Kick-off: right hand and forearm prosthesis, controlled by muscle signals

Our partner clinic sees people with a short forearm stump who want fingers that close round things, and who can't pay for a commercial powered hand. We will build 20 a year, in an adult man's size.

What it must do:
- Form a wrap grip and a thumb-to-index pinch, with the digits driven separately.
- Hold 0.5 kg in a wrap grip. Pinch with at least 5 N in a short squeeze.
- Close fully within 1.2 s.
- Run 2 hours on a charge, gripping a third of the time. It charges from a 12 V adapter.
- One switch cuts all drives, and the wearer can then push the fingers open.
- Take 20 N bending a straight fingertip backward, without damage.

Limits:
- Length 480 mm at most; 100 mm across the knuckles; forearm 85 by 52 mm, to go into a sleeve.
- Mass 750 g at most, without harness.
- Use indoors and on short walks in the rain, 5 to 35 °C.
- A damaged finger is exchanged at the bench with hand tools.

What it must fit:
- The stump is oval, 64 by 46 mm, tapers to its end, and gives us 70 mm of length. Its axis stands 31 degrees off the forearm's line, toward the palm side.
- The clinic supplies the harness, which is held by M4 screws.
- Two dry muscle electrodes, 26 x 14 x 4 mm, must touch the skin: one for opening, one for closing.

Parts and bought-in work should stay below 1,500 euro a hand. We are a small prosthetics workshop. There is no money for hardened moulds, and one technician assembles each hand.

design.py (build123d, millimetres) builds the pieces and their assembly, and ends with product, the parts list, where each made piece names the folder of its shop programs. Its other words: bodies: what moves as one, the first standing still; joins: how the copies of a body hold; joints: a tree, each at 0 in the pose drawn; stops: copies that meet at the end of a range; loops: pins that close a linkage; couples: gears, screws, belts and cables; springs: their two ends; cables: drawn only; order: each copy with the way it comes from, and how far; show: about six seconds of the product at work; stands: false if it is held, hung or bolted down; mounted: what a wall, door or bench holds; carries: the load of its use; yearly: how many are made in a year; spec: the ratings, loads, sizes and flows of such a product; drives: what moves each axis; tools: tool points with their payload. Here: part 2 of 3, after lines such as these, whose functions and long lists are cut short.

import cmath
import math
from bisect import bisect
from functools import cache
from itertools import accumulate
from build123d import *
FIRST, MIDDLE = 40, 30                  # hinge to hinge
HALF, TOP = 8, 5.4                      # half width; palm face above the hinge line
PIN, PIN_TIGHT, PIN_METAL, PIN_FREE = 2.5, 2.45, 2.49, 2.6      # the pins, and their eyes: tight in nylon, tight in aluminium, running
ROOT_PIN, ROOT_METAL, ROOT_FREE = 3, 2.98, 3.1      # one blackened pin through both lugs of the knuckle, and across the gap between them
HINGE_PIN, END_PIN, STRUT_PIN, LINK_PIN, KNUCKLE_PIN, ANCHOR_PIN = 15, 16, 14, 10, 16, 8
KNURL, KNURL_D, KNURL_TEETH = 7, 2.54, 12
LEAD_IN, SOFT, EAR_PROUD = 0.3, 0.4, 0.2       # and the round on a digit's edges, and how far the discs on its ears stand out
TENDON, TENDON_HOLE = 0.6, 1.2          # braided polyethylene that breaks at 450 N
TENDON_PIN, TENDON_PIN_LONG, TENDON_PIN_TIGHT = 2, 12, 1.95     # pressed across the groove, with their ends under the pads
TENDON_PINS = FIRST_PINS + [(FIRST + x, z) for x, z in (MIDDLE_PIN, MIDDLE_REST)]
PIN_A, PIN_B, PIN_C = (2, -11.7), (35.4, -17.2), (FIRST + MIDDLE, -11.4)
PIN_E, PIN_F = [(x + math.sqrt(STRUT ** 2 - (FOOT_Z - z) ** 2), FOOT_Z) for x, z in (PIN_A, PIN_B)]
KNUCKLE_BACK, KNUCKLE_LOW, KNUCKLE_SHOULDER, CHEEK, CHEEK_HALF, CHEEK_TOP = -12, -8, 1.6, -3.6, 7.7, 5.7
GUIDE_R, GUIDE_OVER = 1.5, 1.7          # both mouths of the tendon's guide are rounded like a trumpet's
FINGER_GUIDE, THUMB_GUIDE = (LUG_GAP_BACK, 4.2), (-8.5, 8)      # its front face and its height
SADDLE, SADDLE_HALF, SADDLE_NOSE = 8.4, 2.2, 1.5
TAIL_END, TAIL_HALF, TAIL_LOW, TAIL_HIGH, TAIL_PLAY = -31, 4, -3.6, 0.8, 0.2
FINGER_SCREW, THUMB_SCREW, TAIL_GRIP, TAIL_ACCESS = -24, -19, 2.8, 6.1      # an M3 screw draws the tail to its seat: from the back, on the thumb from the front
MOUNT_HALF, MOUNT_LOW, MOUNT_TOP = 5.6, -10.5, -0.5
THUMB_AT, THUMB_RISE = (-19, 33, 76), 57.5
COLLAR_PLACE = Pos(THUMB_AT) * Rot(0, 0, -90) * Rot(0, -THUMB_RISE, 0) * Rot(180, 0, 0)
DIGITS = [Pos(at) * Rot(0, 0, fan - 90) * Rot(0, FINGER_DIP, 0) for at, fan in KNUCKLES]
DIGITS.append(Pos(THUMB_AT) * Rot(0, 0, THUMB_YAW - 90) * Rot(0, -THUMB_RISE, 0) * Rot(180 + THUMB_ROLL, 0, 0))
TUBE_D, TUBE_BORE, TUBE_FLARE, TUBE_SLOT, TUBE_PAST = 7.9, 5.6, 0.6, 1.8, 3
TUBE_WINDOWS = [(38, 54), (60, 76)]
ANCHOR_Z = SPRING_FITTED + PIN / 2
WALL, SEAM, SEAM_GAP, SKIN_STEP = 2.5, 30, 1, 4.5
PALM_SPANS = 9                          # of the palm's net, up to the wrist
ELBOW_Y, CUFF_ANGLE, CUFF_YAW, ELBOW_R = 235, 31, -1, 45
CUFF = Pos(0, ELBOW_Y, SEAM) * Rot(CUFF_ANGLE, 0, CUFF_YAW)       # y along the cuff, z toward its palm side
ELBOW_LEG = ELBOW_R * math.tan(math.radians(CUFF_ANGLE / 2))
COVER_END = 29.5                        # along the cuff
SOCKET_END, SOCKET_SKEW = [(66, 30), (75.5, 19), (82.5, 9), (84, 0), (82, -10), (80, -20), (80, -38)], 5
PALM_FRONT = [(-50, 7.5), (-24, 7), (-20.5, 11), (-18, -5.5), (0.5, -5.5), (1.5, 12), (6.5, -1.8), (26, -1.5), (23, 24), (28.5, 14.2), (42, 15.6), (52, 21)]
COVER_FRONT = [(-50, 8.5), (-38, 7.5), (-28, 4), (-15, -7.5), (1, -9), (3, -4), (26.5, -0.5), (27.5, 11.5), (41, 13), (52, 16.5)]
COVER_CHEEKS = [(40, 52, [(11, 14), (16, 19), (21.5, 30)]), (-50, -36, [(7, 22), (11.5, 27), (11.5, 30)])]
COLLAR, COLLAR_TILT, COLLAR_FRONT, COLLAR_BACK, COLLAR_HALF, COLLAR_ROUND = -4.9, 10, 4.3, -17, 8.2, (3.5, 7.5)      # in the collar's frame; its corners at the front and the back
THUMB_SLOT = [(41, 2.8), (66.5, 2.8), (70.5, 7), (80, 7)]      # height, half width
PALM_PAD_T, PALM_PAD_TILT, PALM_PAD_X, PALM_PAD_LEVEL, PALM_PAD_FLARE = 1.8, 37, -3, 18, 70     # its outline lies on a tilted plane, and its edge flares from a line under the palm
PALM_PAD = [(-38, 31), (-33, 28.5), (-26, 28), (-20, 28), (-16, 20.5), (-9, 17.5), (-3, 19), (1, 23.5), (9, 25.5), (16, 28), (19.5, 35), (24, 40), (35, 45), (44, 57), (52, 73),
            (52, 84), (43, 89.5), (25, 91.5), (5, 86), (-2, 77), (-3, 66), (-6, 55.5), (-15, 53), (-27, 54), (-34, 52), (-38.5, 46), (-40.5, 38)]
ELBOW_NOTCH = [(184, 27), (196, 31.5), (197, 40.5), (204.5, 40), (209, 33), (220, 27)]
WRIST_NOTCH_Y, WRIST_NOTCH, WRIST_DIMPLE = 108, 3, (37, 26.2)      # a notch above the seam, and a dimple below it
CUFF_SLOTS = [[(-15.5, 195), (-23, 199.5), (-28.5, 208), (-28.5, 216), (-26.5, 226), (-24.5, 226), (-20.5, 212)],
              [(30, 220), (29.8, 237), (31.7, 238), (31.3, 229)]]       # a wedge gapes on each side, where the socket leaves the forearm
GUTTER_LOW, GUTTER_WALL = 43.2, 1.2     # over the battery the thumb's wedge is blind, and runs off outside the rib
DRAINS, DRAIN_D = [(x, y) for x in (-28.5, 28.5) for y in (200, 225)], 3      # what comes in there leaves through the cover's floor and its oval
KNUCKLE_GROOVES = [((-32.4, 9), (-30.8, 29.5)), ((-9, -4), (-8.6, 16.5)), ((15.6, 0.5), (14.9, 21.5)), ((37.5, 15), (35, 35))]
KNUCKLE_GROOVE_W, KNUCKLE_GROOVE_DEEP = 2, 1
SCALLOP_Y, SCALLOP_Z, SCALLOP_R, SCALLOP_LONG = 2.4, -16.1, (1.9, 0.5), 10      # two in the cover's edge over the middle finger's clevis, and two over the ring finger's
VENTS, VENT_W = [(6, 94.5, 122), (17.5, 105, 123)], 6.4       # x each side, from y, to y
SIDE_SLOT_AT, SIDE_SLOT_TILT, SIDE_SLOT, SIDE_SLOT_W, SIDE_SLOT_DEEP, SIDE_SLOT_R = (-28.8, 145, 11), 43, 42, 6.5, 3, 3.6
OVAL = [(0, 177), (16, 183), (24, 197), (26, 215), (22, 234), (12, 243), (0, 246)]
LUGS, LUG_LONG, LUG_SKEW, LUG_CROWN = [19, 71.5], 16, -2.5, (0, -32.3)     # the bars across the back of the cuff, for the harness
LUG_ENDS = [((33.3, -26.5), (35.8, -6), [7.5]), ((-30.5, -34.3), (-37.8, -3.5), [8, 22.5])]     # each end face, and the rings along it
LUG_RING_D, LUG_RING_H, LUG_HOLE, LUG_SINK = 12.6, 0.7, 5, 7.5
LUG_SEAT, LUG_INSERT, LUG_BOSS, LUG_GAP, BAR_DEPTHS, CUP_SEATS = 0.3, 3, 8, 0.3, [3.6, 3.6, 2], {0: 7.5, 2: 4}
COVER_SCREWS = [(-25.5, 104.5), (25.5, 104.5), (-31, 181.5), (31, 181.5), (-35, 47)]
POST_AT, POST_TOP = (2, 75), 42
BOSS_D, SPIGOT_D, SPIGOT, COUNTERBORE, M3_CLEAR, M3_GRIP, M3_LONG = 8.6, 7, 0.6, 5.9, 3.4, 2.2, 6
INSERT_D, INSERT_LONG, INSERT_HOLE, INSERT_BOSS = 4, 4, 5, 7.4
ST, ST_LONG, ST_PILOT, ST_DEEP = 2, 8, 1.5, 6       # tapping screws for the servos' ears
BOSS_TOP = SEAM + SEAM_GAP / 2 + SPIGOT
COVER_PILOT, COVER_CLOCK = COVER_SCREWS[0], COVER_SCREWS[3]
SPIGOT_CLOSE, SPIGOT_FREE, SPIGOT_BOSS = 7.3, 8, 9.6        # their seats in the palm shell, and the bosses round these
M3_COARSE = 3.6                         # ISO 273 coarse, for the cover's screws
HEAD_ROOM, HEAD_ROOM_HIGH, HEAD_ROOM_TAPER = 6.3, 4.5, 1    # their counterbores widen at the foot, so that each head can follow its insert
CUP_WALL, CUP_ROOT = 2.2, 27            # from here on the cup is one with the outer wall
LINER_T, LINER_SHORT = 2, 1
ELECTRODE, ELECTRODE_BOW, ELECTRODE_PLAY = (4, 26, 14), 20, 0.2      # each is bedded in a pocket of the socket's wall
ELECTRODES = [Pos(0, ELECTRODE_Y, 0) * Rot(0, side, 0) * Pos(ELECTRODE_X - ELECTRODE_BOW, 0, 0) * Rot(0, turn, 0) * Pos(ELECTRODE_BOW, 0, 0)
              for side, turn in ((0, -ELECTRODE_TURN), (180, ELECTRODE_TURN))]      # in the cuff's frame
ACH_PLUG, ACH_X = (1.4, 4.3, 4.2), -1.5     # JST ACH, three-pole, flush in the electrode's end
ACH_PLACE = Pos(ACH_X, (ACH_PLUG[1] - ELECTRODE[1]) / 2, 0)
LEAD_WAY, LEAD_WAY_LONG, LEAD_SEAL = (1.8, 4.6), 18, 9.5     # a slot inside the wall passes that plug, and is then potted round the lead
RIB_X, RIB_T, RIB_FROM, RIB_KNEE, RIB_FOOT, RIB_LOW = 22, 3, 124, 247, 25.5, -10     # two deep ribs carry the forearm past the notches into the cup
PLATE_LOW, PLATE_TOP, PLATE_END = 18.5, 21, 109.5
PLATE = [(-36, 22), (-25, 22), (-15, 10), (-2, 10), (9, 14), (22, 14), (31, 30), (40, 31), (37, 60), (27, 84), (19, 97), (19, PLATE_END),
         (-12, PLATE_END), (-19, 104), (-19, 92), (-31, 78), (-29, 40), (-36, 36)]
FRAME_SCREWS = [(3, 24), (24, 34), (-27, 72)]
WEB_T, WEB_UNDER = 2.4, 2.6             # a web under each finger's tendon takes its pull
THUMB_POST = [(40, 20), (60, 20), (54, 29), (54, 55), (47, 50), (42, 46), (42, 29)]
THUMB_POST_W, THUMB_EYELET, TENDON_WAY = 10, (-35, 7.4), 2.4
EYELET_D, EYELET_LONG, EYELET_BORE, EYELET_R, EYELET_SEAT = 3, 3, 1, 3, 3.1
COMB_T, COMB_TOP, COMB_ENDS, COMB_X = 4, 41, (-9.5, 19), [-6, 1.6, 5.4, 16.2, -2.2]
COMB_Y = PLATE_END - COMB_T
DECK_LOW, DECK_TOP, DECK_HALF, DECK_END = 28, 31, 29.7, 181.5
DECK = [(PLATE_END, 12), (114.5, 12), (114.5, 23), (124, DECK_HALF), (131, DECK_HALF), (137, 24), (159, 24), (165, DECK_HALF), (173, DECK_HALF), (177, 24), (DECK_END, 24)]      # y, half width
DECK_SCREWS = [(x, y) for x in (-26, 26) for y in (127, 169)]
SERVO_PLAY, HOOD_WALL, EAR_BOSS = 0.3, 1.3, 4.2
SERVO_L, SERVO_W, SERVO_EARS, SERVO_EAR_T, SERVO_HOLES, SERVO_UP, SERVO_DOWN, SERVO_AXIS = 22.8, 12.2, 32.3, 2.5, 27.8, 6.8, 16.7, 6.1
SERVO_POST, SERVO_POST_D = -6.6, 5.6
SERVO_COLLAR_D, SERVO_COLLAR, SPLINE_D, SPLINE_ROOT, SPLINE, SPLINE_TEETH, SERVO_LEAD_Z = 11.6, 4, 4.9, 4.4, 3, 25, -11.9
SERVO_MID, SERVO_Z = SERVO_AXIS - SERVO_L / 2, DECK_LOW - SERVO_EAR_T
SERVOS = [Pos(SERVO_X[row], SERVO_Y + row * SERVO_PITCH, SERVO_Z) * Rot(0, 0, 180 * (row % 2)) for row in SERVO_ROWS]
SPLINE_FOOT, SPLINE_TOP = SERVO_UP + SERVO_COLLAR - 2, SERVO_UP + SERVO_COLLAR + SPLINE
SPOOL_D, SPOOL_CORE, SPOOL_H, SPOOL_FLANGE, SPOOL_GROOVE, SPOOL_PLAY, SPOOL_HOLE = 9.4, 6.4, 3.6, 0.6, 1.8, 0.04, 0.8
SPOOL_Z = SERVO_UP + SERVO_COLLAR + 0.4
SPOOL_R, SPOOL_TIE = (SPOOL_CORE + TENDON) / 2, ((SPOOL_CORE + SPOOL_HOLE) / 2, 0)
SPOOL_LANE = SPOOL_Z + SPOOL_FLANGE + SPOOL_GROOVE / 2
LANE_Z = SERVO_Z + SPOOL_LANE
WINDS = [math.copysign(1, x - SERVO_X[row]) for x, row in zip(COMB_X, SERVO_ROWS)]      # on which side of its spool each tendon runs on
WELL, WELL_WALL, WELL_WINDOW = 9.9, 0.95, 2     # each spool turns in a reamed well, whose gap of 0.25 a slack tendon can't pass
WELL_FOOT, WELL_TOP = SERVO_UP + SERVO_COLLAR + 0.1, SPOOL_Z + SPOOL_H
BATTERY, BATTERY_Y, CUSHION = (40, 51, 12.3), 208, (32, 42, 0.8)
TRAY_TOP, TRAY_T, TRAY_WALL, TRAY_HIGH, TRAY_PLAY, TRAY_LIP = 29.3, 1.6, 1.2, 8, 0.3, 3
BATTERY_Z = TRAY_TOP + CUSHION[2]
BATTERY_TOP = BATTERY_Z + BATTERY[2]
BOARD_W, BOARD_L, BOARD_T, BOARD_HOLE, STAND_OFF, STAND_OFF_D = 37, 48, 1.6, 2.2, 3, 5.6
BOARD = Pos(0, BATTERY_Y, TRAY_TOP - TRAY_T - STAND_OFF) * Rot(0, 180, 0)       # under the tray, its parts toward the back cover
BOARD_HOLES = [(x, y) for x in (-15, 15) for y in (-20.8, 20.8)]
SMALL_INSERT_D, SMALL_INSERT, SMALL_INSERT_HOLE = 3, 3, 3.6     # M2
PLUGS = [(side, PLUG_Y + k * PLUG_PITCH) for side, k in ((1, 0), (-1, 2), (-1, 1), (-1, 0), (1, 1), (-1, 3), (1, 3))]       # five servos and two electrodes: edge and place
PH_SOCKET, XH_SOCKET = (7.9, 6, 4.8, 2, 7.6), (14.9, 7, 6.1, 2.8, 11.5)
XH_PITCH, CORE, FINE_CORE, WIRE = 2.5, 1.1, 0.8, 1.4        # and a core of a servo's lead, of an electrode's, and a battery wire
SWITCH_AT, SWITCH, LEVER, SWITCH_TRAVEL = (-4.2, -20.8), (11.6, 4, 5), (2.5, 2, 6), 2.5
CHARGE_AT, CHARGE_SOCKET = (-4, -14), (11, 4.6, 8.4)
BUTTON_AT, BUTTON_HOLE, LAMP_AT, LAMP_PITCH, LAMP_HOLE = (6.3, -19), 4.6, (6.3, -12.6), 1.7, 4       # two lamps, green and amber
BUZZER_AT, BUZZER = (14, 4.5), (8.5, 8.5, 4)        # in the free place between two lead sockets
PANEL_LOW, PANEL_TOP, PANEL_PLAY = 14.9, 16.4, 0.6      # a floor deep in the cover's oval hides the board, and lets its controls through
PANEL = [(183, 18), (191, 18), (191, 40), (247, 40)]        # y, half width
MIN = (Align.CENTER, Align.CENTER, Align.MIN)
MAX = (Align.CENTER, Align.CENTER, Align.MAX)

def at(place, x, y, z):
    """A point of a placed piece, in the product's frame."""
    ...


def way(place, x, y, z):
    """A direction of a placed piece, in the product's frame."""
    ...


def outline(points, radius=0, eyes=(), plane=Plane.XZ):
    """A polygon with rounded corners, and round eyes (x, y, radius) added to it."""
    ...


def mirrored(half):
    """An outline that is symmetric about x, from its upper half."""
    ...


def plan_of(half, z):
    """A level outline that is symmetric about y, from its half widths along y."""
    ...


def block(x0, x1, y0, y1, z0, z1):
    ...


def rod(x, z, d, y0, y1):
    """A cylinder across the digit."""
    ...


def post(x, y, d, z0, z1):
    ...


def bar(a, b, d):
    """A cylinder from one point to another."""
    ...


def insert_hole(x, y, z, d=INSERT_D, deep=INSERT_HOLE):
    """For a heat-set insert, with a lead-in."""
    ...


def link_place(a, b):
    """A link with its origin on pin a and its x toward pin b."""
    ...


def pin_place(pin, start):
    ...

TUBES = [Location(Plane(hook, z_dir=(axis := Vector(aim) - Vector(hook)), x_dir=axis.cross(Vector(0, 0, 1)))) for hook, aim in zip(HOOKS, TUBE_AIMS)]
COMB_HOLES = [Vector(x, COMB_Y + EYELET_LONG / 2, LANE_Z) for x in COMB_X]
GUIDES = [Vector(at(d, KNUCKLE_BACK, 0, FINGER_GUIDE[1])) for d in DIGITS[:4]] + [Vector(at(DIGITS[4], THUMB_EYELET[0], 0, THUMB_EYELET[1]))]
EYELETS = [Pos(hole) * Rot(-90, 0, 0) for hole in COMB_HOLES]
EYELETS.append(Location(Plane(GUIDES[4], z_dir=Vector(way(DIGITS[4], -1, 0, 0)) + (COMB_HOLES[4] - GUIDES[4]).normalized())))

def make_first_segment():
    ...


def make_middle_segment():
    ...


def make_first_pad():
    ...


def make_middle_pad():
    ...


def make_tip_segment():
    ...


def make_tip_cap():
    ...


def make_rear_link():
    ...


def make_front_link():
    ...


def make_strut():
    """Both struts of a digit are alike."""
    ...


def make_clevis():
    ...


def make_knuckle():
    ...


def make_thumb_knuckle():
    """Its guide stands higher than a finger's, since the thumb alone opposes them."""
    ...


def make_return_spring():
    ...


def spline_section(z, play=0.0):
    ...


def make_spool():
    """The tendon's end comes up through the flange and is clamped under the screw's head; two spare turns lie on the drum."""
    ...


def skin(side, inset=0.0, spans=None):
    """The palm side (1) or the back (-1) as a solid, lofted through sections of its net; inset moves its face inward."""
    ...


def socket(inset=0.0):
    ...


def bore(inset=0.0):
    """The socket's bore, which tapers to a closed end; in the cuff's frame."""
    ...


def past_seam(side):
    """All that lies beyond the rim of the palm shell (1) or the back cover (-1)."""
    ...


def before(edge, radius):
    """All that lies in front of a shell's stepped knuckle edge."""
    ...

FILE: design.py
def past_mouth():
    """All that lies beyond the socket's mouth, which is scooped for the inside of the elbow; in the cuff's frame."""
    with BuildPart() as part:
        with BuildSketch(Plane.YZ):
            with BuildLine():
                Spline(*SOCKET_END)
                Polyline(SOCKET_END[-1], (100, SOCKET_END[-1][1]), (100, SOCKET_END[0][1]), SOCKET_END[0])
            make_face()
        extrude(amount=45, dir=way(Rot(0, 0, SOCKET_SKEW), 1, 0, 0), both=True)
    return part.part


def lug_place(y):
    return CUFF * Pos(0, y, 0) * Rot(0, 0, LUG_SKEW)


def lug_seats(y):
    """The ringed holes of a bar: each with z out of its end face."""
    seats = []
    for (x0, z0), (x1, z1), runs in LUG_ENDS:
        along = Vector(x1 - x0, 0, z1 - z0).normalized()
        seats += [lug_place(y) * Location(Plane(Vector(x0, 0, z0) + along * run, z_dir=Vector(0, x0, 0).cross(along))) for run in runs]
    return seats


def lug_bar(y):
    right, left = LUG_ENDS
    with BuildPart() as part:
        extrude(outline([right[1], right[0], LUG_CROWN, left[0], left[1]], 1.5, plane=Plane(lug_place(y) * Location(Plane.XZ))), amount=LUG_LONG / 2, both=True)
        with Locations(*lug_seats(y)):
            Cone(LUG_RING_D / 2 + LUG_RING_H, LUG_RING_D / 2 - LUG_RING_H, 2 * LUG_RING_H)
    return part.part


def lug_holes(y, depths):
    with BuildPart() as part:
        for seat, deep in zip(lug_seats(y), depths):
            with Locations(seat * Pos(0, 0, 1)):
                Cylinder(LUG_HOLE / 2, deep + 1, align=MAX)
                Cone(LUG_HOLE / 2, LUG_SINK / 2 + 0.3, LUG_SEAT + 1, align=MAX)
    return part.part


CUP_INSERTS = [lug_seats(LUGS[0])[k] * Pos(0, 0, -deep - LUG_GAP) for k, deep in CUP_SEATS.items()]
BAR_INSERTS = [seat * Pos(0, 0, -LUG_SEAT) for seat in lug_seats(LUGS[1])[:2]]


def elbow_ribs(top):
    """From the servo carrier's deck up to this height over the seam, and on along both sides of the cup."""
    cuff = lambda y, z: at(CUFF, 0, y, z)[1:]
    side = [(RIB_FROM, DECK_TOP), (DECK_END + 0.5, DECK_TOP), (DECK_END + 6, RIB_FOOT), (RIB_KNEE, RIB_FOOT),
            cuff(CUP_ROOT + 1, RIB_LOW), cuff(CUP_ROOT + 1, top), (ELBOW_Y - ELBOW_LEG - top / 2, SEAM + top), (RIB_FROM, SEAM + top)]
    return [Solid.extrude(outline(side, plane=Plane.YZ.offset(x)).face(), (RIB_T, 0, 0)) for x in (RIB_X, -RIB_X - RIB_T)]


def electrode_room(play, out=0):
    """From an electrode's bowed back, or from this far beyond it, into the socket; in the electrode's frame."""
    thick, long, wide = ELECTRODE
    with BuildPart() as room:
        with BuildSketch(Plane.YZ.offset(out)):
            RectangleRounded(long + 2 * play, wide + 2 * play, 2 + play)
        extrude(amount=-2 * thick - out)
        add(rod(-ELECTRODE_BOW, 0, 2 * (ELECTRODE_BOW + out), -long, long), mode=Mode.INTERSECT)
    return room.part


def lead_way(start, end):
    """The slot for an electrode's lead, between these distances from the electrode's end; in the electrode's frame."""
    thick, wide = LEAD_WAY
    return block(ACH_X - thick / 2, ACH_X + thick / 2, -ELECTRODE[1] / 2 - end, -ELECTRODE[1] / 2 - start, -wide / 2, wide / 2)


def cover_bosses(d, z0, z1):
    """Those that stand close to a side wall are tied to it."""
    ties = [block(min(x, 1.4 * x), max(x, 1.4 * x), y - 3, y + 3, z0, z1) for x, y in COVER_SCREWS if abs(x) > 30]
    return [post(x, y, d, z0, z1) for x, y in COVER_SCREWS] + ties


def cover_seats():
    """The room in the palm shell for the cover's spigots, and for the heads of its screws."""
    aim = Vector(COVER_CLOCK) - Vector(COVER_PILOT)
    with BuildPart() as seats:
        with BuildSketch(Plane.XY.offset(BOSS_TOP)):
            for place in COVER_SCREWS:
                with Locations(place):
                    if place == COVER_CLOCK:
                        SlotOverall(SPIGOT_FREE, SPIGOT_CLOSE, rotation=math.degrees(math.atan2(aim.Y, aim.X)))
                    else:
                        Circle((SPIGOT_CLOSE if place == COVER_PILOT else SPIGOT_FREE) / 2)
        extrude(amount=-SPIGOT - SEAM_GAP)
        with Locations(*[(x, y, BOSS_TOP + M3_GRIP + HEAD_ROOM_HIGH) for x, y in COVER_SCREWS]):
            Cylinder(HEAD_ROOM / 2, HEAD_ROOM_HIGH, align=MAX)
            Cone(HEAD_ROOM / 2, COUNTERBORE / 2, HEAD_ROOM_TAPER, align=MIN)
    return seats.part


def make_palm_shell():
    """Palm, thumb collar, forearm and the closed socket for the wearer's arm, in one piece."""
    thumb, rim = DIGITS[4], SEAM + SEAM_GAP / 2
    hung = [(*p, PLATE_TOP) for p in FRAME_SCREWS] + [(*p, DECK_TOP) for p in DECK_SCREWS]
    cup = CUFF * (bore(-CUP_WALL) & block(-50, 50, 0, COVER_END + 2, -50, 50))
    with BuildPart() as gutter:
        with BuildSketch(Plane.XY.offset(GUTTER_LOW)):
            Polygon(*CUFF_SLOTS[0][::-1], align=None)
            offset(amount=GUTTER_WALL)
        extrude(amount=20, dir=(0, 0, 1))
        split(bisect_by=Plane.YZ.offset(-RIB_X - RIB_T))
    with BuildPart() as collar:
        with BuildSketch(Plane.YZ.offset(-13)) as mouth:
            with Locations((0, (COLLAR_BACK + COLLAR_FRONT) / 2)):
                Rectangle(2 * COLLAR_HALF, COLLAR_FRONT - COLLAR_BACK)
            for end, radius in zip((-1, 0), COLLAR_ROUND):
                fillet(mouth.vertices().group_by(Axis.Y)[end], radius)
        extrude(amount=15)
    with BuildPart() as room:
        add(skin(1, WALL))
        add(socket(WALL))
        add(CUFF * block(-50, 50, CUP_ROOT, 120, -50, 50), mode=Mode.SUBTRACT)
        for boss in [*cover_bosses(SPIGOT_BOSS, 20, 90), post(*POST_AT, BOSS_D, POST_TOP, 60), *[post(x, y, INSERT_BOSS, rim + 1, 70) for x, y, z in hung], *elbow_ribs(34), gutter.part]:
            add(boss, mode=Mode.SUBTRACT)
    with BuildPart() as slots:
        for wedge in CUFF_SLOTS:
            extrude(outline(wedge, SOFT, plane=Plane.XY.offset(36)), amount=19, dir=(0, 0, 1))
        add(block(-RIB_X - RIB_T, RIB_X + RIB_T, RIB_FROM, RIB_KNEE, RIB_FOOT, GUTTER_LOW + GUTTER_WALL), mode=Mode.SUBTRACT)
    with BuildPart() as shell:
        add(skin(1))
        add(socket())
        add(CUFF * past_mouth(), mode=Mode.SUBTRACT)
        add(lug_bar(LUGS[1]))
        add(room.part, mode=Mode.SUBTRACT)
        add(past_seam(1) - block(-26, 8, -30, 30, 0, 40), mode=Mode.SUBTRACT)       # the middle knuckle's lobe dips below the seam
        add(before(PALM_FRONT, 1.2), mode=Mode.SUBTRACT)
        # the cup that closes the socket, its ribs, and its bosses for the harness
        add(cup)
        add(elbow_ribs(4))
        add([seat * post(0, 0, LUG_BOSS, -2 * LUG_BOSS, 0) for seat in CUP_INSERTS])
        add(CUFF * bore(), mode=Mode.SUBTRACT)
        add([seat * insert_hole(0, 0, 0, LUG_HOLE, LUG_INSERT + 0.8) for seat in CUP_INSERTS], mode=Mode.SUBTRACT)
        add([CUFF * place * cut for place in ELECTRODES for cut in (electrode_room(ELECTRODE_PLAY), lead_way(-1, LEAD_WAY_LONG))], mode=Mode.SUBTRACT)
        add(lug_holes(LUGS[1], BAR_DEPTHS), mode=Mode.SUBTRACT)
        # the lobes are thinned over the tendons' guides
        room_half, room_top = SADDLE_HALF + 0.4, FINGER_GUIDE[1] + GUIDE_OVER + 0.35
        add([digit * block(KNUCKLE_BACK - 0.5, 0, -room_half, room_half, 0, room_top) for digit in DIGITS[:4]], mode=Mode.SUBTRACT)
        # thumb collar, with the slot through which the tendon is threaded
        add(COLLAR_PLACE * Pos(COLLAR, 0, 0) * Rot(0, COLLAR_TILT, 0) * block(0, 30, -20, 20, -26, 12), mode=Mode.SUBTRACT)
        add(COLLAR_PLACE * collar.part, mode=Mode.SUBTRACT)
        extrude(outline([(THUMB_AT[0] + x, z) for z, x in mirrored(THUMB_SLOT)], 2, plane=Plane.XZ.offset(-34)), amount=19, dir=(0, -1, 0), mode=Mode.SUBTRACT)
        # room for the thumb's guide to pass, for its spring's tube, and under the pad for its screw
        add(thumb * block(KNUCKLE_BACK, 0, -room_half, room_half, 0, THUMB_GUIDE[1] + GUIDE_OVER + 0.5), mode=Mode.SUBTRACT)
        add([TUBES[4] * post(0, 0, TUBE_D + 0.6, 4.5, 40), thumb * post(THUMB_SCREW, 0, TAIL_ACCESS, 10, 30)], mode=Mode.SUBTRACT)
        # notches in the rim, and the slots beside the socket
        for s in (1, -1):
            extrude(outline([*ELBOW_NOTCH, (ELBOW_NOTCH[-1][0], 20), (ELBOW_NOTCH[0][0], 20)], 2.2, plane=Plane.YZ.offset(s * 36)), amount=6, both=True, mode=Mode.SUBTRACT)
        add(slots.part, mode=Mode.SUBTRACT)
        add(bar((31, WRIST_NOTCH_Y, rim + 1), (42, WRIST_NOTCH_Y, rim + 1), WRIST_NOTCH), mode=Mode.SUBTRACT)
        # bosses that reach down to the frame and the servo carrier
        add([post(x, y, INSERT_BOSS, z, rim + 2) for x, y, z in hung])
        add([Pos(x, y, z) * Rot(180, 0, 0) * insert_hole(0, 0, 0) for x, y, z in hung], mode=Mode.SUBTRACT)
        for x, y, z, clear in [*[(x, y, BOSS_TOP, M3_COARSE) for x, y in COVER_SCREWS], (*POST_AT, POST_TOP, M3_CLEAR)]:
            add(post(x, y, COUNTERBORE, z + M3_GRIP, 90).fuse(post(x, y, clear, z - 1, 90)), mode=Mode.SUBTRACT)
        add(cover_seats(), mode=Mode.SUBTRACT)
    return shell.part

def make_back_cover():
    rim = SEAM - SEAM_GAP / 2
    pocket = Pos(SIDE_SLOT_AT) * Rot(0, 180 + SIDE_SLOT_TILT, 0) * Rot(0, 0, 90)       # z points out of the wall
    with BuildPart() as room:
        add(skin(-1, WALL))
        for boss in [*cover_bosses(BOSS_D, 0, 40), *[lug_seats(LUGS[0])[k] * post(0, 0, LUG_BOSS, -deep, 0) for k, deep in CUP_SEATS.items()]]:
            add(boss, mode=Mode.SUBTRACT)
        extrude(plan_of(PANEL, PANEL_LOW), amount=PANEL_TOP - PANEL_LOW, dir=(0, 0, 1), mode=Mode.SUBTRACT)
        with BuildSketch(Plane(pocket)):
            RectangleRounded(SIDE_SLOT + 3, SIDE_SLOT_W + 3, 3)
        extrude(amount=SIDE_SLOT_DEEP + 1.4, both=True, mode=Mode.SUBTRACT)
    with BuildPart() as side_slot:
        with BuildSketch(Plane(pocket)):
            RectangleRounded(SIDE_SLOT, SIDE_SLOT_W, 1.8)
        extrude(amount=SIDE_SLOT_DEEP, both=True)
        add(pocket * bar((-SIDE_SLOT, 0, SIDE_SLOT_R - SIDE_SLOT_DEEP + 0.1), (SIDE_SLOT, 0, SIDE_SLOT_R - SIDE_SLOT_DEEP + 0.1), 2 * SIDE_SLOT_R), mode=Mode.INTERSECT)
    with BuildPart() as grooves:
        with BuildSketch():
            for a, b in KNUCKLE_GROOVES:
                SlotCenterPoint((Vector(a) + Vector(b)) / 2, b, KNUCKLE_GROOVE_W)
        extrude(amount=20)
        add(skin(-1, KNUCKLE_GROOVE_DEEP, 4), mode=Mode.SUBTRACT)
    with BuildPart() as cover:
        add(skin(-1))
        add(lug_bar(LUGS[0]))
        add(past_seam(-1), mode=Mode.SUBTRACT)
        add(room.part, mode=Mode.SUBTRACT)
        add(before(COVER_FRONT, 1.5), mode=Mode.SUBTRACT)
        for x0, x1, edge in COVER_CHEEKS:
            extrude(outline([*edge, (0, SEAM), (0, edge[0][1])], plane=Plane.YZ.offset(x0)), amount=x1 - x0, dir=(1, 0, 0), mode=Mode.SUBTRACT)
        add(grooves.part, mode=Mode.SUBTRACT)
        add([digit * Solid.make_cone(*SCALLOP_R, SCALLOP_LONG, Plane((0, s * SCALLOP_Y, SCALLOP_Z), z_dir=(-1, 0, 0))) for digit in DIGITS[1:3] for s in (1, -1)], mode=Mode.SUBTRACT)
        with Locations((WRIST_DIMPLE[0], WRIST_NOTCH_Y, WRIST_DIMPLE[1])):
            Sphere(WRIST_NOTCH / 2, mode=Mode.SUBTRACT)
        add(lug_holes(LUGS[0], [22] * 3), mode=Mode.SUBTRACT)
        for seat in CUP_INSERTS:        # flat seats, open upward, for the bosses of the socket's cup
            with BuildSketch(Plane(seat * Pos(0, 0, LUG_GAP))):
                up = Vector(way(seat.inverse(), 0, 0, LUG_BOSS / 2)[:2])
                SlotCenterPoint(up, 2 * up, LUG_BOSS + 2 * LUG_GAP)
            extrude(amount=-LUG_BOSS, mode=Mode.SUBTRACT)
        # vents, and the oval through which the switch, the button and the charging socket are reached
        with BuildSketch(Plane.XY.offset(-5)):
            for x, y0, y1 in VENTS:
                with Locations((x, (y0 + y1) / 2), (-x, (y0 + y1) / 2)):
                    SlotOverall(y1 - y0, VENT_W, rotation=90)
            with BuildLine():
                Spline(*OVAL, *[(-x, y) for x, y in OVAL[-2:0:-1]], periodic=True)
            make_face()
        extrude(amount=PANEL_LOW + 5, dir=(0, 0, 1), mode=Mode.SUBTRACT)
        with BuildSketch(Plane(BOARD)):
            with Locations(SWITCH_AT):
                RectangleRounded(LEVER[0] + SWITCH_TRAVEL + 2 * PANEL_PLAY, LEVER[1] + 2 * PANEL_PLAY, PANEL_PLAY)
            with Locations(CHARGE_AT):
                SlotOverall(CHARGE_SOCKET[0] + 2 * PANEL_PLAY, CHARGE_SOCKET[1] + 2 * PANEL_PLAY)
            for place, d in ((BUTTON_AT, BUTTON_HOLE), (LAMP_AT, LAMP_HOLE)):
                with Locations(place):
                    Circle(d / 2)
        extrude(amount=BOARD.position.Z - PANEL_LOW + 1, mode=Mode.SUBTRACT)
        add(side_slot.part, mode=Mode.SUBTRACT)
        add([post(x, y, DRAIN_D, PANEL_LOW - 0.1, PANEL_TOP + 0.1) for x, y in DRAINS], mode=Mode.SUBTRACT)
        # spigots that locate it in the palm shell, with the inserts
        add([post(x, y, SPIGOT_D, rim - 1, BOSS_TOP) for x, y in COVER_SCREWS])
        chamfer(cover.edges().filter_by(GeomType.CIRCLE).filter_by(lambda e: abs(e.center().Z - BOSS_TOP) < 0.01 and abs(e.radius - SPIGOT_D / 2) < 0.01), LEAD_IN)
        add([insert_hole(x, y, BOSS_TOP) for x, y in COVER_SCREWS], mode=Mode.SUBTRACT)
    return cover.part


PALM_PAD_PLANE = Plane.XY.rotated((PALM_PAD_TILT, 0, 0))


@cache
def palm_pad_blank():
    """The palm under the pad's outline, a pad's thickness proud."""
    run = [0, *accumulate(map(math.dist, PALM_PAD, PALM_PAD[1:] + PALM_PAD[:1]))]
    with BuildPart() as blank:
        for level in (-25, 50):
            spread = 1 + (level - PALM_PAD_LEVEL) / PALM_PAD_FLARE
            with BuildSketch(PALM_PAD_PLANE.offset(level)):
                add(Face(Wire([Edge.make_spline([(PALM_PAD_X + (x - PALM_PAD_X) * spread, y) for x, y in PALM_PAD], periodic=True, parameters=run)])))
        loft(ruled=True)
        add(skin(1, -PALM_PAD_T, PALM_SPANS), mode=Mode.INTERSECT)
    return blank.part


def make_palm_pad():
    with BuildPart() as pad:
        add(palm_pad_blank())
        add(skin(1), mode=Mode.SUBTRACT)
    return pad.part


# ---------------------------------------------------------------- chassis
def make_palm_frame():
    """Seats for the five knuckles, a slotted tube for each return spring, the upright thumb bracket, and the tendons' comb."""
    thumb, lead_in = DIGITS[4], 1.2
    with BuildPart() as frame:
        extrude(outline(PLATE, 2, plane=Plane.XY.offset(PLATE_LOW)), amount=PLATE_TOP - PLATE_LOW, dir=(0, 0, 1))
        for digit, tube in zip(DIGITS, TUBES):
            add(digit * block(TAIL_END - 2, KNUCKLE_BACK, -MOUNT_HALF, MOUNT_HALF, MOUNT_LOW, MOUNT_TOP))
            add(tube * post(0, 0, TUBE_D, 2, ANCHOR_Z + TUBE_PAST))
        for tube in TUBES[:4]:      # a web from each tube to the plate
            a, b = at(tube, 0, 0, 15), at(tube, 0, 0, ANCHOR_Z - 4)
            thicken(Face(Wire.make_polygon([(*a[:2], min(a[2], PLATE_LOW) - 0.5), (*b[:2], b[2]), (*b[:2], PLATE_LOW + 1), (*a[:2], PLATE_LOW + 1)])), 1.5, both=True)
        for guide, hole in zip(GUIDES[:4], COMB_HOLES):      # and one under each finger's tendon, which ends where the servo carrier butts
            (x, y, z), foot = guide + (hole - guide).normalized() * (KNUCKLE_BACK - TAIL_END), PLATE_LOW + 0.5
            thicken(Face(Wire.make_polygon([(x, y, z - WEB_UNDER), (hole.X, hole.Y, DECK_TOP), (hole.X, hole.Y, foot), (x, y, foot)])), WEB_T / 2, both=True)
        extrude(outline(THUMB_POST, plane=Plane.YZ.offset(THUMB_AT[0])), amount=THUMB_POST_W / 2, both=True)
        add(thumb * block(TAIL_END - 2, KNUCKLE_BACK - lead_in, -MOUNT_HALF, MOUNT_HALF, MOUNT_LOW, TAIL_HIGH + TAIL_GRIP))
        add(EYELETS[5] * post(0, 0, EYELET_SEAT + 3, -EYELET_LONG / 2, EYELET_LONG + 2))
        add(block(*COMB_ENDS, COMB_Y, PLATE_END, PLATE_LOW, COMB_TOP))
        add([post(*POST_AT, 5, PLATE_LOW + 1, POST_TOP - 1), post(*POST_AT, INSERT_BOSS, POST_TOP - INSERT_HOLE - 1, POST_TOP)])       # for the palm screw
        for digit, tube in zip(DIGITS, TUBES):
            add(digit * block(KNUCKLE_BACK, 0, -HALF, HALF, -18, 6), mode=Mode.SUBTRACT)
            add(digit * block(KNUCKLE_BACK - lead_in, KNUCKLE_BACK, -HALF, HALF, TAIL_LOW - lead_in, 6), mode=Mode.SUBTRACT)       # clears the bracket's inside corners
            add(tube * post(0, 0, TUBE_BORE, 0, ANCHOR_Z + 30), mode=Mode.SUBTRACT)
            add(tube * Solid.make_cone(TUBE_BORE / 2 + TUBE_FLARE, TUBE_BORE / 2, 5, Plane.XY.offset(4)), mode=Mode.SUBTRACT)
            add(tube * bar((0, -TUBE_D / 2 - 1.5, ANCHOR_Z), (0, TUBE_D / 2 + 1, ANCHOR_Z), PIN_TIGHT), mode=Mode.SUBTRACT)
            for z0, z1 in TUBE_WINDOWS:
                add(tube * block(-TUBE_SLOT / 2, TUBE_SLOT / 2, 0, TUBE_D / 2 + 0.5, z0, z1), mode=Mode.SUBTRACT)
        # a finger's tail lies in an open pocket, and its screw goes in through the spring's tube; the thumb's stands in a closed socket
        pocket = lambda low, high: block(TAIL_END - 0.5, KNUCKLE_BACK + 1, -TAIL_HALF - TAIL_PLAY, TAIL_HALF + TAIL_PLAY, low, high)
        for digit in DIGITS[:4]:
            add([digit * cut for cut in (pocket(TAIL_LOW, 6), post(FINGER_SCREW, 0, M3_CLEAR, PIN_A[1], 0))], mode=Mode.SUBTRACT)
            add(digit * post(FINGER_SCREW, 0, TAIL_ACCESS, -22, TAIL_LOW - TAIL_GRIP), mode=Mode.SUBTRACT)
        add([thumb * cut for cut in (pocket(TAIL_LOW - TAIL_PLAY, TAIL_HIGH), post(THUMB_SCREW, 0, M3_CLEAR, TAIL_LOW - 2, 6))], mode=Mode.SUBTRACT)
        # seats of the eyelets, and the tendons' ways through the thumb's post
        for eyelet in EYELETS:
            add([eyelet * post(0, 0, EYELET_SEAT, -3 * EYELET_LONG, EYELET_LONG / 2), eyelet * post(0, 0, TENDON_WAY, 0, EYELET_LONG)], mode=Mode.SUBTRACT)
        for start, end in (GUIDES[0], COMB_HOLES[0]), (GUIDES[4], COMB_HOLES[4]), (GUIDES[4], Vector(at(thumb, KNUCKLE_BACK, 0, THUMB_GUIDE[1]))):
            add(bar(start, (start + end) / 2, TENDON_WAY), mode=Mode.SUBTRACT)
        add([post(x, y, M3_CLEAR, PLATE_LOW - 1, PLATE_TOP + 1) for x, y in FRAME_SCREWS], mode=Mode.SUBTRACT)
        add(insert_hole(*POST_AT, POST_TOP), mode=Mode.SUBTRACT)
    return frame.part


EAR_SCREWS = [servo * Pos(SERVO_MID + s * SERVO_HOLES / 2, 0, 0) * Rot(180, 0, 0) for servo in SERVOS for s in (1, -1)]


def servo_hood():
    """What stands on the deck over a servo: a hood with two bosses, and the well round its spool; in the servo's frame."""
    top, collar, rim = SERVO_EAR_T + ST_DEEP, (SERVO_COLLAR_D + SERVO_PLAY) / 2 + 1.15, WELL / 2 + WELL_WALL
    with BuildPart() as hood:
        with BuildSketch(Plane.XY.offset(SERVO_EAR_T)):
            with Locations((SERVO_MID, 0)):
                Rectangle(SERVO_L + SERVO_PLAY + 2 * HOOD_WALL, SERVO_W + SERVO_PLAY + 2 * HOOD_WALL)
                with GridLocations(SERVO_HOLES, 0, 2, 1):
                    Circle(EAR_BOSS / 2)
        extrude(amount=ST_DEEP)
        with BuildSketch(Plane.XZ):
            Polygon((0, top), (collar, top), (collar, WELL_FOOT), (rim, SPOOL_LANE - 0.4), (rim, WELL_TOP), (0, WELL_TOP), align=None)
        revolve(axis=Axis.Z)
    return hood.part


def servo_room():
    """A servo goes in from the back, gear end first, so that its lead passes through nothing; in the servo's frame."""
    with BuildPart() as room:
        for z, over in ((SERVO_EAR_T, 2 * LEAD_IN), (SERVO_EAR_T + LEAD_IN, 0), (SERVO_UP + SERVO_PLAY, 0)):
            with BuildSketch(Plane.XY.offset(z)):
                with Locations((SERVO_MID, 0)):
                    Rectangle(SERVO_L + SERVO_PLAY + over, SERVO_W + SERVO_PLAY + over)
        loft(ruled=True)
        add([post(x, 0, d + SERVO_PLAY, SERVO_UP, WELL_FOOT) for x, d in ((0, SERVO_COLLAR_D), (SERVO_POST, SERVO_POST_D))])
        add([post(0, 0, WELL, SERVO_UP, WELL_TOP), Solid.make_cone(WELL / 2, WELL / 2 + LEAD_IN, LEAD_IN, Plane.XY.offset(WELL_TOP - LEAD_IN))])
    return room.part


def make_servo_carrier():
    """A deck under which the servos hang in free air, and behind it a tray that has the battery on top and the board below."""
    half_x, front, rear = BATTERY[0] / 2 + TRAY_PLAY, *(BATTERY_Y + s * (BATTERY[1] / 2 + TRAY_PLAY) for s in (-1, 1))
    wall_x, root, top, low = half_x + TRAY_WALL, DECK_END - HOOD_WALL, TRAY_TOP + TRAY_HIGH, TRAY_TOP - TRAY_T
    hood, room = servo_hood(), servo_room()
    with BuildPart() as carrier:
        extrude(plan_of(DECK, DECK_LOW), amount=DECK_TOP - DECK_LOW, dir=(0, 0, 1))
        add([servo * hood for servo in SERVOS])
        # the tray's front wall shields the battery from the servos; its sides fall to a lip, over which the battery's wires pass
        side = [(root, low), (rear + TRAY_WALL, low), (rear + TRAY_WALL, TRAY_TOP + TRAY_LIP), (front, top), (front, BATTERY_TOP), (root, BATTERY_TOP)]
        extrude(outline(side, plane=Plane.YZ), amount=wall_x, both=True)
        add(block(-half_x, half_x, front, rear, TRAY_TOP, top), mode=Mode.SUBTRACT)
        add([servo * room for servo in SERVOS], mode=Mode.SUBTRACT)
        add([screw * post(0, 0, ST_PILOT, -SERVO_EAR_T - ST_DEEP, 0) for screw in EAR_SCREWS], mode=Mode.SUBTRACT)
        for servo, winds in zip(SERVOS, WINDS):     # each well's window, toward the comb
            add(rod(servo.position.X + winds * (SPOOL_R + TENDON / 2), LANE_Z, WELL_WINDOW, servo.position.Y - WELL, servo.position.Y), mode=Mode.SUBTRACT)
        add([post(x, y, M3_CLEAR, DECK_LOW, DECK_TOP) for x, y in DECK_SCREWS], mode=Mode.SUBTRACT)
        add([BOARD * post(x, y, STAND_OFF_D, -STAND_OFF, 0) for x, y in BOARD_HOLES])
        add([BOARD * insert_hole(x, y, 0, SMALL_INSERT_D, SMALL_INSERT_HOLE) for x, y in BOARD_HOLES], mode=Mode.SUBTRACT)
    return carrier.part


def make_controller_board():
    with BuildPart() as board:
        with BuildSketch():
            RectangleRounded(BOARD_W, BOARD_L, 2)
            with Locations(*BOARD_HOLES):
                Circle(BOARD_HOLE / 2, mode=Mode.SUBTRACT)
        extrude(amount=BOARD_T)
    return board.part


# ---------------------------------------------------------------- bought
def make_pin(length, knurl=0, d=PIN):
    with BuildPart() as pin:
        Cylinder(d / 2, length, align=MIN)
        chamfer(pin.edges().filter_by(GeomType.CIRCLE), d / 10)
        if knurl:
            with Locations((0, 0, length / 2)):
                with PolarLocations(KNURL_D / 2 - 0.1, KNURL_TEETH):
                    Box(0.2, 0.12, knurl)
    return pin.part


def make_screw(d, length, head_d, head, key=0.0, point=0.0):
    """With a hexagon socket for this key, or else a cross recess."""
    with BuildPart() as screw:
        Cylinder(head_d / 2, head, align=MIN)
        chamfer(screw.edges().sort_by(Axis.Z)[-1], d / 10 if key else 0.7)
        Cylinder(d / 2, length - point, align=MAX)
        if point:
            with Locations((0, 0, point - length)):
                Cone(0.2, d / 2, point, align=MAX)
        with BuildSketch(Plane.XY.offset(head)):
            if key:
                RegularPolygon(key / 2, 6, major_radius=False)
            else:
                Rectangle(d, 0.5)
                Rectangle(0.5, d)
        extrude(amount=-head / 2, mode=Mode.SUBTRACT)
    return screw.part


def make_button_screw(d, length, head_d, head, key):
    with BuildPart() as screw:
        with BuildSketch(Plane.XZ):
            with BuildLine():
                Polyline((key * 0.58, head), (0, head), (0, -length), (d / 2, -length), (d / 2, 0), (head_d / 2, 0), (head_d / 2, 0.25))
                RadiusArc((head_d / 2, 0.25), (key * 0.58, head), -d)
            make_face()
        revolve(axis=Axis.Z)
        with BuildSketch(Plane.XY.offset(head)):
            RegularPolygon(key / 2, 6, major_radius=False)
        extrude(amount=-head * 0.7, mode=Mode.SUBTRACT)
    return screw.part


def make_spool_screw():
    with BuildPart() as screw:
        add(make_screw(2, 5, 4, 1.6))
        Cylinder(SPOOL_TIE[0] + SPOOL_HOLE / 2, 0.5, align=MIN)
    return screw.part


def make_insert(d, length=INSERT_LONG):
    with BuildPart() as insert:
        Cylinder(d / 2, length, align=MAX)
        Hole((d - 1) / 2)
    return insert.part


def make_eyelet():
    """Its polished bore widens to both ends."""
    with BuildPart() as eyelet:
        with BuildSketch(Plane.XZ):
            with Locations((EYELET_BORE / 2 + EYELET_R, 0)):
                Circle(EYELET_R)
            Rectangle(EYELET_D, EYELET_LONG, mode=Mode.INTERSECT)
        revolve(axis=Axis.Z)
    return eyelet.part


def make_liner():
    """A closed silicone sleeve as it lies in the socket. It is trimmed to the mouth, and has a window that closes round each electrode."""
    with BuildPart() as liner:
        add(bore())
        add(bore(LINER_T), mode=Mode.SUBTRACT)
        add(Pos(0, -LINER_SHORT, 0) * past_mouth(), mode=Mode.SUBTRACT)
        add([place * electrode_room(-0.1, LINER_T) for place in ELECTRODES], mode=Mode.SUBTRACT)
    return liner.part


def make_servo_case():
    with BuildPart() as case:
        add(block(SERVO_AXIS - SERVO_L, SERVO_AXIS, -SERVO_W / 2, SERVO_W / 2, -SERVO_DOWN, SERVO_UP))
        fillet(case.edges().filter_by(Axis.Z), 0.6)
        with BuildSketch():
            with Locations((SERVO_MID, 0)):
                RectangleRounded(SERVO_EARS, SERVO_W, 1)
                with GridLocations(SERVO_HOLES, 0, 2, 1):
                    Circle(ST / 2, mode=Mode.SUBTRACT)
        extrude(amount=SERVO_EAR_T)
        add([post(0, 0, SERVO_COLLAR_D, SERVO_UP, SERVO_UP + SERVO_COLLAR), post(SERVO_POST, 0, SERVO_POST_D, SERVO_UP, SERVO_UP + SERVO_COLLAR)])
        add(post(0, 0, SPLINE_D + 0.4, SPLINE_FOOT, SPLINE_TOP), mode=Mode.SUBTRACT)
        add(block(SERVO_AXIS - 1.5, SERVO_AXIS + 1, -2, 2, SERVO_LEAD_Z - 0.9, SERVO_LEAD_Z + 0.9), mode=Mode.SUBTRACT)      # the lead's outlet
    return case.part


def make_servo_output():
    with BuildPart() as output:
        add(post(0, 0, SPLINE_D, SPLINE_FOOT, SPOOL_Z))
        extrude(spline_section(SPOOL_Z), amount=SPLINE_TOP - SPOOL_Z, dir=(0, 0, 1))
        add(post(0, 0, 2, SPLINE_TOP - 4.6, SPLINE_TOP), mode=Mode.SUBTRACT)
    return output.part


def make_battery():
    with BuildPart() as battery:
        Box(*BATTERY, align=MIN)
        fillet(battery.edges().filter_by(Axis.Y), 2)
    return battery.part


def make_cushion():
    with BuildPart() as cushion:
        Box(*CUSHION, align=MIN)
    return cushion.part


def make_switch_housing():
    with BuildPart() as housing:
        Box(*SWITCH, align=MIN)
        with Locations((0, 0, SWITCH[2] - 2)):
            Box(LEVER[0] + SWITCH_TRAVEL, LEVER[1] + 0.1, 2, align=MIN, mode=Mode.SUBTRACT)
    return housing.part


def make_switch_lever():
    with BuildPart() as lever:
        with Locations((-SWITCH_TRAVEL / 2, 0, SWITCH[2] - 1.95)):
            Box(LEVER[0], LEVER[1], LEVER[2] + 1.95, align=MIN)
    return lever.part


def make_buzzer():
    """Its sound hole faces the back cover."""
    with BuildPart() as buzzer:
        Box(*BUZZER, align=MIN)
        with Locations((0, 0, BUZZER[2])):
            Hole(0.8, 1)
    return buzzer.part


def make_charge_socket():
    """Two flat contacts between two magnets, which draw the charger's plug on one way only."""
    with BuildPart() as socket_body:
        with BuildSketch():
            SlotOverall(*CHARGE_SOCKET[:2])
        extrude(amount=CHARGE_SOCKET[2])
        with Locations(*[(x, 0, CHARGE_SOCKET[2]) for x in (-1.27, 1.27)]):
            Hole(0.9, 0.3)
    return socket_body.part


def make_electrode():
    """Its bowed back lies on x = 0; three steel contacts face the skin."""
    thick, long, wide = ELECTRODE
    bowed = lambda inset: rod(-ELECTRODE_BOW, 0, 2 * (ELECTRODE_BOW - inset), -long, long)
    with BuildPart() as electrode:
        add(electrode_room(0))
        contacts = [block(-2 * thick, 0, y - 2, y + 2, 2 - wide / 2, wide / 2 - 2) - bowed(thick) for y in (-8.5, 0, 8.5)]
        add(bowed(thick - 0.6) - contacts, mode=Mode.SUBTRACT)
        with Locations(ACH_PLACE):
            Box(ACH_PLUG[0] - 0.04, ACH_PLUG[1], ACH_PLUG[2] - 0.04, mode=Mode.SUBTRACT)
    return electrode.part


def make_electrode_plug():
    with BuildPart() as plug:
        Box(*ACH_PLUG)
    return plug.part


def make_lead_seal():
    """Sealant as it has set round the lead's three cores; in the electrode's frame."""
    with BuildPart() as seal:
        add(lead_way(ELECTRODE_PLAY, LEAD_SEAL))
        with BuildSketch(Plane.XZ):
            with Locations((ACH_X, 0)):
                SlotOverall(3 * FINE_CORE, FINE_CORE, rotation=90)
        extrude(amount=ELECTRODE[1], mode=Mode.SUBTRACT)
    return seal.part


def make_socket(size):
    """It lies on the board, with its mouth on y = 0."""
    wide, deep, high, proud, feet = size
    with BuildPart() as part:
        add(block(-wide / 2, wide / 2, -deep, 0, 0, high))
        add([block(x, x + 0.7, -feet, -deep, 0, high / 2) for x in (-wide / 2, wide / 2 - 0.7)])
        add(block(0.6 - wide / 2, wide / 2 - 0.6, 1.5 - deep, 0, 0.6, high - 0.6), mode=Mode.SUBTRACT)
        add(block(-1, 1, 2.5 - deep, 0, high / 2, high), mode=Mode.SUBTRACT)       # keyway
    return part.part


def make_plug(size):
    wide, deep, high, proud, feet = size
    with BuildPart() as part:
        add(block(0.58 - wide / 2, wide / 2 - 0.58, 1.5 - deep, proud, 0.58, high - 0.58))
        add(block(-0.9, 0.9, 2.8 - deep, proud, high / 2, high))      # key
    return part.part


BOARD_FACE = BOARD * Pos(0, 0, BOARD_T)
SOCKETS = [BOARD_FACE * Pos(side * BOARD_W / 2, y) * Rot(0, 0, -90 * side) for side, y in PLUGS]
SUPPLY = BOARD_FACE * Pos(0, BOARD_L / 2)
ELECTRODE_SEATS = [CUFF * place for place in ELECTRODES]

if __name__ == "__main__":
    finger_knuckle, first, middle, tip = make_knuckle(), make_first_segment(), make_middle_segment(), make_tip_segment()
    first_pad, middle_pad, cap = make_first_pad(), make_middle_pad(), make_tip_cap()
    rear_link, front_link, strut, clevis = make_rear_link(), make_front_link(), make_strut(), make_clevis()
    strut_pin, link_pin, knuckle_pin = make_pin(STRUT_PIN), make_pin(LINK_PIN), make_pin(KNUCKLE_PIN, d=ROOT_PIN)
    hinge_pin, anchor_pin, end_pin, tendon_pin = make_pin(HINGE_PIN, KNURL), make_pin(ANCHOR_PIN, KNURL), make_pin(END_PIN), make_pin(TENDON_PIN_LONG, d=TENDON_PIN)
    spring, eyelet, spool, servo_case, servo_output = make_return_spring(), make_eyelet(), make_spool(), make_servo_case(), make_servo_output()
    tapping, spool_screw, board_screw = make_screw(ST, ST_LONG, 3.8, 1.66, point=1.6), make_spool_screw(), make_screw(2, 4, 4, 1.6)
    cap_screw, tail_screw = make_screw(3, M3_LONG, 5.5, 3, key=2.5), make_button_screw(3, 8, 5.7, 1.65, 2)
    insert, harness_insert, board_insert = make_insert(INSERT_D), make_insert(LUG_HOLE, LUG_INSERT), make_insert(SMALL_INSERT_D, SMALL_INSERT)
    electrode, electrode_plug, lead_seal = make_electrode(), make_electrode_plug(), make_lead_seal()
    lead_socket, lead_plug = make_socket(PH_SOCKET), make_plug(PH_SOCKET)
    to_middle, to_tip, flip = Pos(FIRST, 0, 0), Pos(FIRST + MIDDLE, 0, 0), Rot(180, 0, 0)
    shell_seats = [Pos(x, y, BOSS_TOP) for x, y in COVER_SCREWS] + [Pos(*POST_AT, POST_TOP)]
    hung = [(x, y, PLATE_TOP, PLATE_LOW) for x, y in FRAME_SCREWS] + [(x, y, DECK_TOP, DECK_LOW) for x, y in DECK_SCREWS]
    assembly = Compound(children=[
        Pos() * make_palm_shell(),  # Palm shell-1
        Pos() * make_back_cover(),  # Back cover-1
        Pos() * make_palm_pad(),  # Palm pad-1
        Pos() * make_palm_frame(),  # Palm frame-1
        Pos() * make_servo_carrier(),  # Servo carrier-1
        CUFF * make_liner(),  # Liner-1
        *[d * finger_knuckle for d in DIGITS[:4]],  # Knuckle
        DIGITS[4] * make_thumb_knuckle(),  # Thumb knuckle-1

        *[d * first for d in DIGITS],  # First segment
        *[d * to_middle * middle for d in DIGITS],  # Middle segment
        *[d * to_tip * tip for d in DIGITS],  # Tip segment
        *[d * first_pad for d in DIGITS],  # First pad
        *[d * to_middle * middle_pad for d in DIGITS],  # Middle pad
        *[d * to_tip * cap for d in DIGITS],  # Tip cap
        *[d * link_place(PIN_A, PIN_B) * rear_link for d in DIGITS],  # Rear link
        *[d * link_place(PIN_B, PIN_C) * front_link for d in DIGITS],  # Front link
        *[d * link_place(a, b) * strut for a, b in ((PIN_E, PIN_A), (PIN_F, PIN_B)) for d in DIGITS],  # Strut
        *[d * Pos(PIN_A[0], 0, PIN_A[1]) * clevis for d in DIGITS],  # Clevis
        *[d * pin_place((0, 0), -KNUCKLE_PIN / 2) * knuckle_pin for d in DIGITS],  # Knuckle pin
        *[d * to_middle * pin_place((0, 0), -HINGE_PIN / 2) * hinge_pin for d in DIGITS],  # Hinge pin
        *[d * to_tip * pin_place((0, 0), -END_PIN / 2) * end_pin for d in DIGITS],  # End pin
        *[d * pin_place(p, -TENDON_PIN_LONG / 2) * tendon_pin for p in TENDON_PINS for d in DIGITS],  # Tendon pin
        *[d * pin_place(p, -STRUT_PIN / 2) * strut_pin for p in (PIN_E, PIN_F) for d in DIGITS],  # Strut pin
        *[d * pin_place(p, -LINK_PIN / 2) * link_pin for p in (PIN_A, PIN_B, PIN_C) for d in DIGITS],  # Link pin
        *[t * spring for t in TUBES],  # Return spring
        *[t * pin_place((0, ANCHOR_Z), -ANCHOR_PIN / 2) * anchor_pin for t in TUBES],  # Anchor pin
        *[place * eyelet for place in EYELETS],  # Eyelet
        *[s * servo_case for s in SERVOS],  # Servo case
        *[s * servo_output for s in SERVOS],  # Servo output
        *[s * Pos(0, 0, SPOOL_Z) * spool for s in SERVOS],  # Spool
        *[s * Pos(0, 0, SPOOL_Z + SPOOL_H) * spool_screw for s in SERVOS],  # Spool screw
        *[d * Pos(FINGER_SCREW, 0, TAIL_LOW - TAIL_GRIP) * flip * tail_screw for d in DIGITS[:4]],  # Knuckle screw
        DIGITS[4] * Pos(THUMB_SCREW, 0, TAIL_HIGH + TAIL_GRIP) * tail_screw,  # Knuckle screw-5
        *[place * tapping for place in EAR_SCREWS],  # Tapping screw
        *[place * insert for place in shell_seats],  # Insert
        *[Pos(x, y, seat) * flip * insert for x, y, seat, head in hung],  # Insert
        *[place * Pos(0, 0, M3_GRIP) * cap_screw for place in shell_seats],  # Shell screw
        *[Pos(x, y, head) * flip * cap_screw for x, y, seat, head in hung],  # Shell screw
        *[place * harness_insert for place in BAR_INSERTS + CUP_INSERTS],  # Harness insert
        BOARD * make_controller_board(),  # Controller board-1
        *[BOARD * Pos(x, y) * board_insert for x, y in BOARD_HOLES],  # Board insert
        *[BOARD_FACE * Pos(x, y) * board_screw for x, y in BOARD_HOLES],  # Board screw
        *[place * lead_socket for place in SOCKETS],  # Lead socket
        *[place * lead_plug for place in SOCKETS],  # Lead plug
        SUPPLY * make_socket(XH_SOCKET),  # Supply socket-1
        SUPPLY * make_plug(XH_SOCKET),  # Supply plug-1
        BOARD_FACE * Pos(*CHARGE_AT) * make_charge_socket(),  # Charge socket-1
        BOARD_FACE * Pos(*SWITCH_AT) * make_switch_housing(),  # Switch housing-1
        BOARD_FACE * Pos(*SWITCH_AT) * make_switch_lever(),  # Switch lever-1
        BOARD_FACE * Pos(*BUZZER_AT) * make_buzzer(),  # Buzzer-1
        Pos(0, BATTERY_Y, BATTERY_Z) * make_battery(),  # Battery-1
        Pos(0, BATTERY_Y, TRAY_TOP) * make_cushion(),  # Battery cushion-1
        *[place * electrode for place in ELECTRODE_SEATS],  # Electrode
        *[place * ACH_PLACE * electrode_plug for place in ELECTRODE_SEATS],  # Electrode plug
        *[place * lead_seal for place in ELECTRODE_SEATS],  # Lead seal
    ])

# ---------------------------------------------------------------- product
YELLOW, BLACK, RUBBER = "#b6be14 paint", "#1c1c1e plastic", "black rubber"
SERVO = "serial bus micro servo 21 g, steel gears, ball bearings, multi-turn, current control and feedback, 0.49 N m and 1.1 A at stall on 5 V"
SLIDE_SWITCH = "slide switch SPDT, {} x {}, {} mm travel, lever {}".format(*SWITCH[:2], SWITCH_TRAVEL, LEVER[2])


def made(name, material, finish):
    return {name: {"folder": name.lower().replace(" ", "_"), "material": material, "finish": finish}}


pieces = {}
for name in ("Palm shell", "Back cover", "First segment", "Middle segment", "Tip segment"):
    pieces |= made(name, "PA12", YELLOW)
for name in ("Strut", "Clevis", "Servo carrier", "Palm frame"):
    pieces |= made(name, "PA12", BLACK)
for name in ("Knuckle", "Thumb knuckle", "Rear link", "Front link"):
    pieces |= made(name, "aluminium 6061-T6", "#1c1c1e anodised")
for name in ("Palm pad", "First pad", "Middle pad", "Tip cap"):
    pieces |= made(name, "rubber CR", RUBBER)
pieces |= made("Return spring", "spring steel", "steel") | made("Spool", "aluminium 7075-T6", "aluminium") | made("Controller board", "FR4", "green plastic")
pieces |= {
    "Hinge pin": {"bought": f"knurled pin {PIN} x {HINGE_PIN}, straight knurl in the middle", "material": "stainless steel 303", "finish": "stainless steel"},
    "End pin": {"bought": f"ISO2338 {PIN}x{END_PIN}", "finish": "stainless steel"},       # plain, since the tendon runs on it
    "Tendon pin": {"bought": f"hardened dowel pin {TENDON_PIN} m6 x {TENDON_PIN_LONG}, stainless, ISO 8734", "material": "stainless steel 420", "finish": "stainless steel"},
    "Strut pin": {"bought": f"ISO2338 {PIN}x{STRUT_PIN}", "finish": "stainless steel"},       # the pads cover both its ends
    "Link pin": {"bought": f"ISO2338 {PIN}x{LINK_PIN}", "finish": "stainless steel"},
    "Knuckle pin": {"bought": f"hardened dowel pin {ROOT_PIN} m6 x {KNUCKLE_PIN}, stainless, blackened, ISO 8734", "material": "stainless steel 420", "finish": "blackened steel"},
    "Anchor pin": {"bought": f"knurled pin {PIN} x {ANCHOR_PIN}, straight knurl", "material": "stainless steel 303", "finish": "stainless steel"},
    "Eyelet": {"bought": f"polished alumina thread eyelet {EYELET_D} x {EYELET_LONG}, bore {EYELET_BORE}", "material": "ceramic", "finish": "white plastic", "grams": 0.06},
    "Tapping screw": {"bought": f"TAPPING {ST}x{ST_LONG}"},
    "Knuckle screw": {"bought": "ISO7380 M3x8", "finish": "stainless steel"},       # this and the next two have a locking patch
    "Shell screw": {"bought": f"ISO4762 M3x{M3_LONG}", "finish": "stainless steel"},
    "Spool screw": {"bought": "servo horn screw M2 x 5, with a flange of 8", "material": "steel", "finish": "zinc steel",
                    "threads": [{"male": True, "d": 2, "pitch": 0.4, "from": [0, 0, 0], "to": [0, 0, -5]}]},
    "Board screw": {"bought": "ISO7045 M2x4"},
    "Insert": {"bought": f"INSERT M3x{INSERT_LONG}"},
    "Harness insert": {"bought": f"INSERT M4x{LUG_INSERT}"},
    "Board insert": {"bought": f"INSERT M2x{SMALL_INSERT}"},
    "Servo case": {"bought": SERVO, "material": "aluminium", "finish": "#1c1c1e anodised", "grams": 20},
    "Servo output": {"bought": SERVO, "material": "steel", "finish": "steel", "grams": 0.6,
                     "threads": [{"male": False, "d": 2, "pitch": 0.4, "from": [0, 0, SPLINE_TOP], "to": [0, 0, SPLINE_TOP - 4.6]}]},
    "Battery": {"bought": "lithium polymer pack 7.4 V 1500 mAh, 6 A, with protection and balancing board, 10k thermistor and keyed five-pole plug",
                "material": "lithium polymer", "finish": "#2a2a30 plastic", "grams": 56},
    "Battery cushion": {"bought": "double-sided foam tape {} x {} x {}".format(*CUSHION), "material": "foam", "finish": "dark grey rubber"},
    "Switch housing": {"bought": SLIDE_SWITCH, "material": "steel", "finish": "zinc steel", "grams": 0.5},
    "Switch lever": {"bought": SLIDE_SWITCH, "material": "pom", "finish": "black plastic", "grams": 0.05},
    "Buzzer": {"bought": "magnetic buzzer for boards, {} x {} x {}, 5 V".format(*BUZZER), "material": "pa66", "finish": "black plastic", "grams": 0.6},
    "Charge socket": {"bought": "magnetic charging socket for boards, 2 poles, 2 A", "material": "pa66", "finish": "black plastic", "grams": 1},
    "Liner": {"bought": f"closed-end silicone prosthetic liner, {LINER_T} thick", "material": "silicone", "finish": "dark grey rubber"},
    "Electrode": {"bought": "flexible active dry EMG electrode 5 V 3 mA, 26 x 14, potted, with stainless contacts and a socket", "material": "ABS", "finish": "grey plastic", "grams": 2},
    "Electrode plug": {"bought": "JST ACH keyed plug, 3 poles, 2 A", "material": "pa66", "finish": "white plastic", "grams": 0.05},
    "Lead seal": {"bought": "soft polyurethane sealant", "material": "polyurethane", "finish": "dark grey rubber"},
    "Lead socket": {"bought": "JST PH side-entry board socket, 3 poles, 2 A", "material": "pa66", "finish": "white plastic", "grams": 0.2},
    "Lead plug": {"bought": "JST PH keyed plug, 3 poles, 2 A", "material": "pa66", "finish": "white plastic", "grams": 0.2},
    "Supply socket": {"bought": "JST XH side-entry board socket, 5 poles, 3 A each", "material": "pa66", "finish": "white plastic", "grams": 0.6},
    "Supply plug": {"bought": "JST XH keyed plug, 5 poles, 3 A each", "material": "pa66", "finish": "white plastic", "grams": 0.6},
}
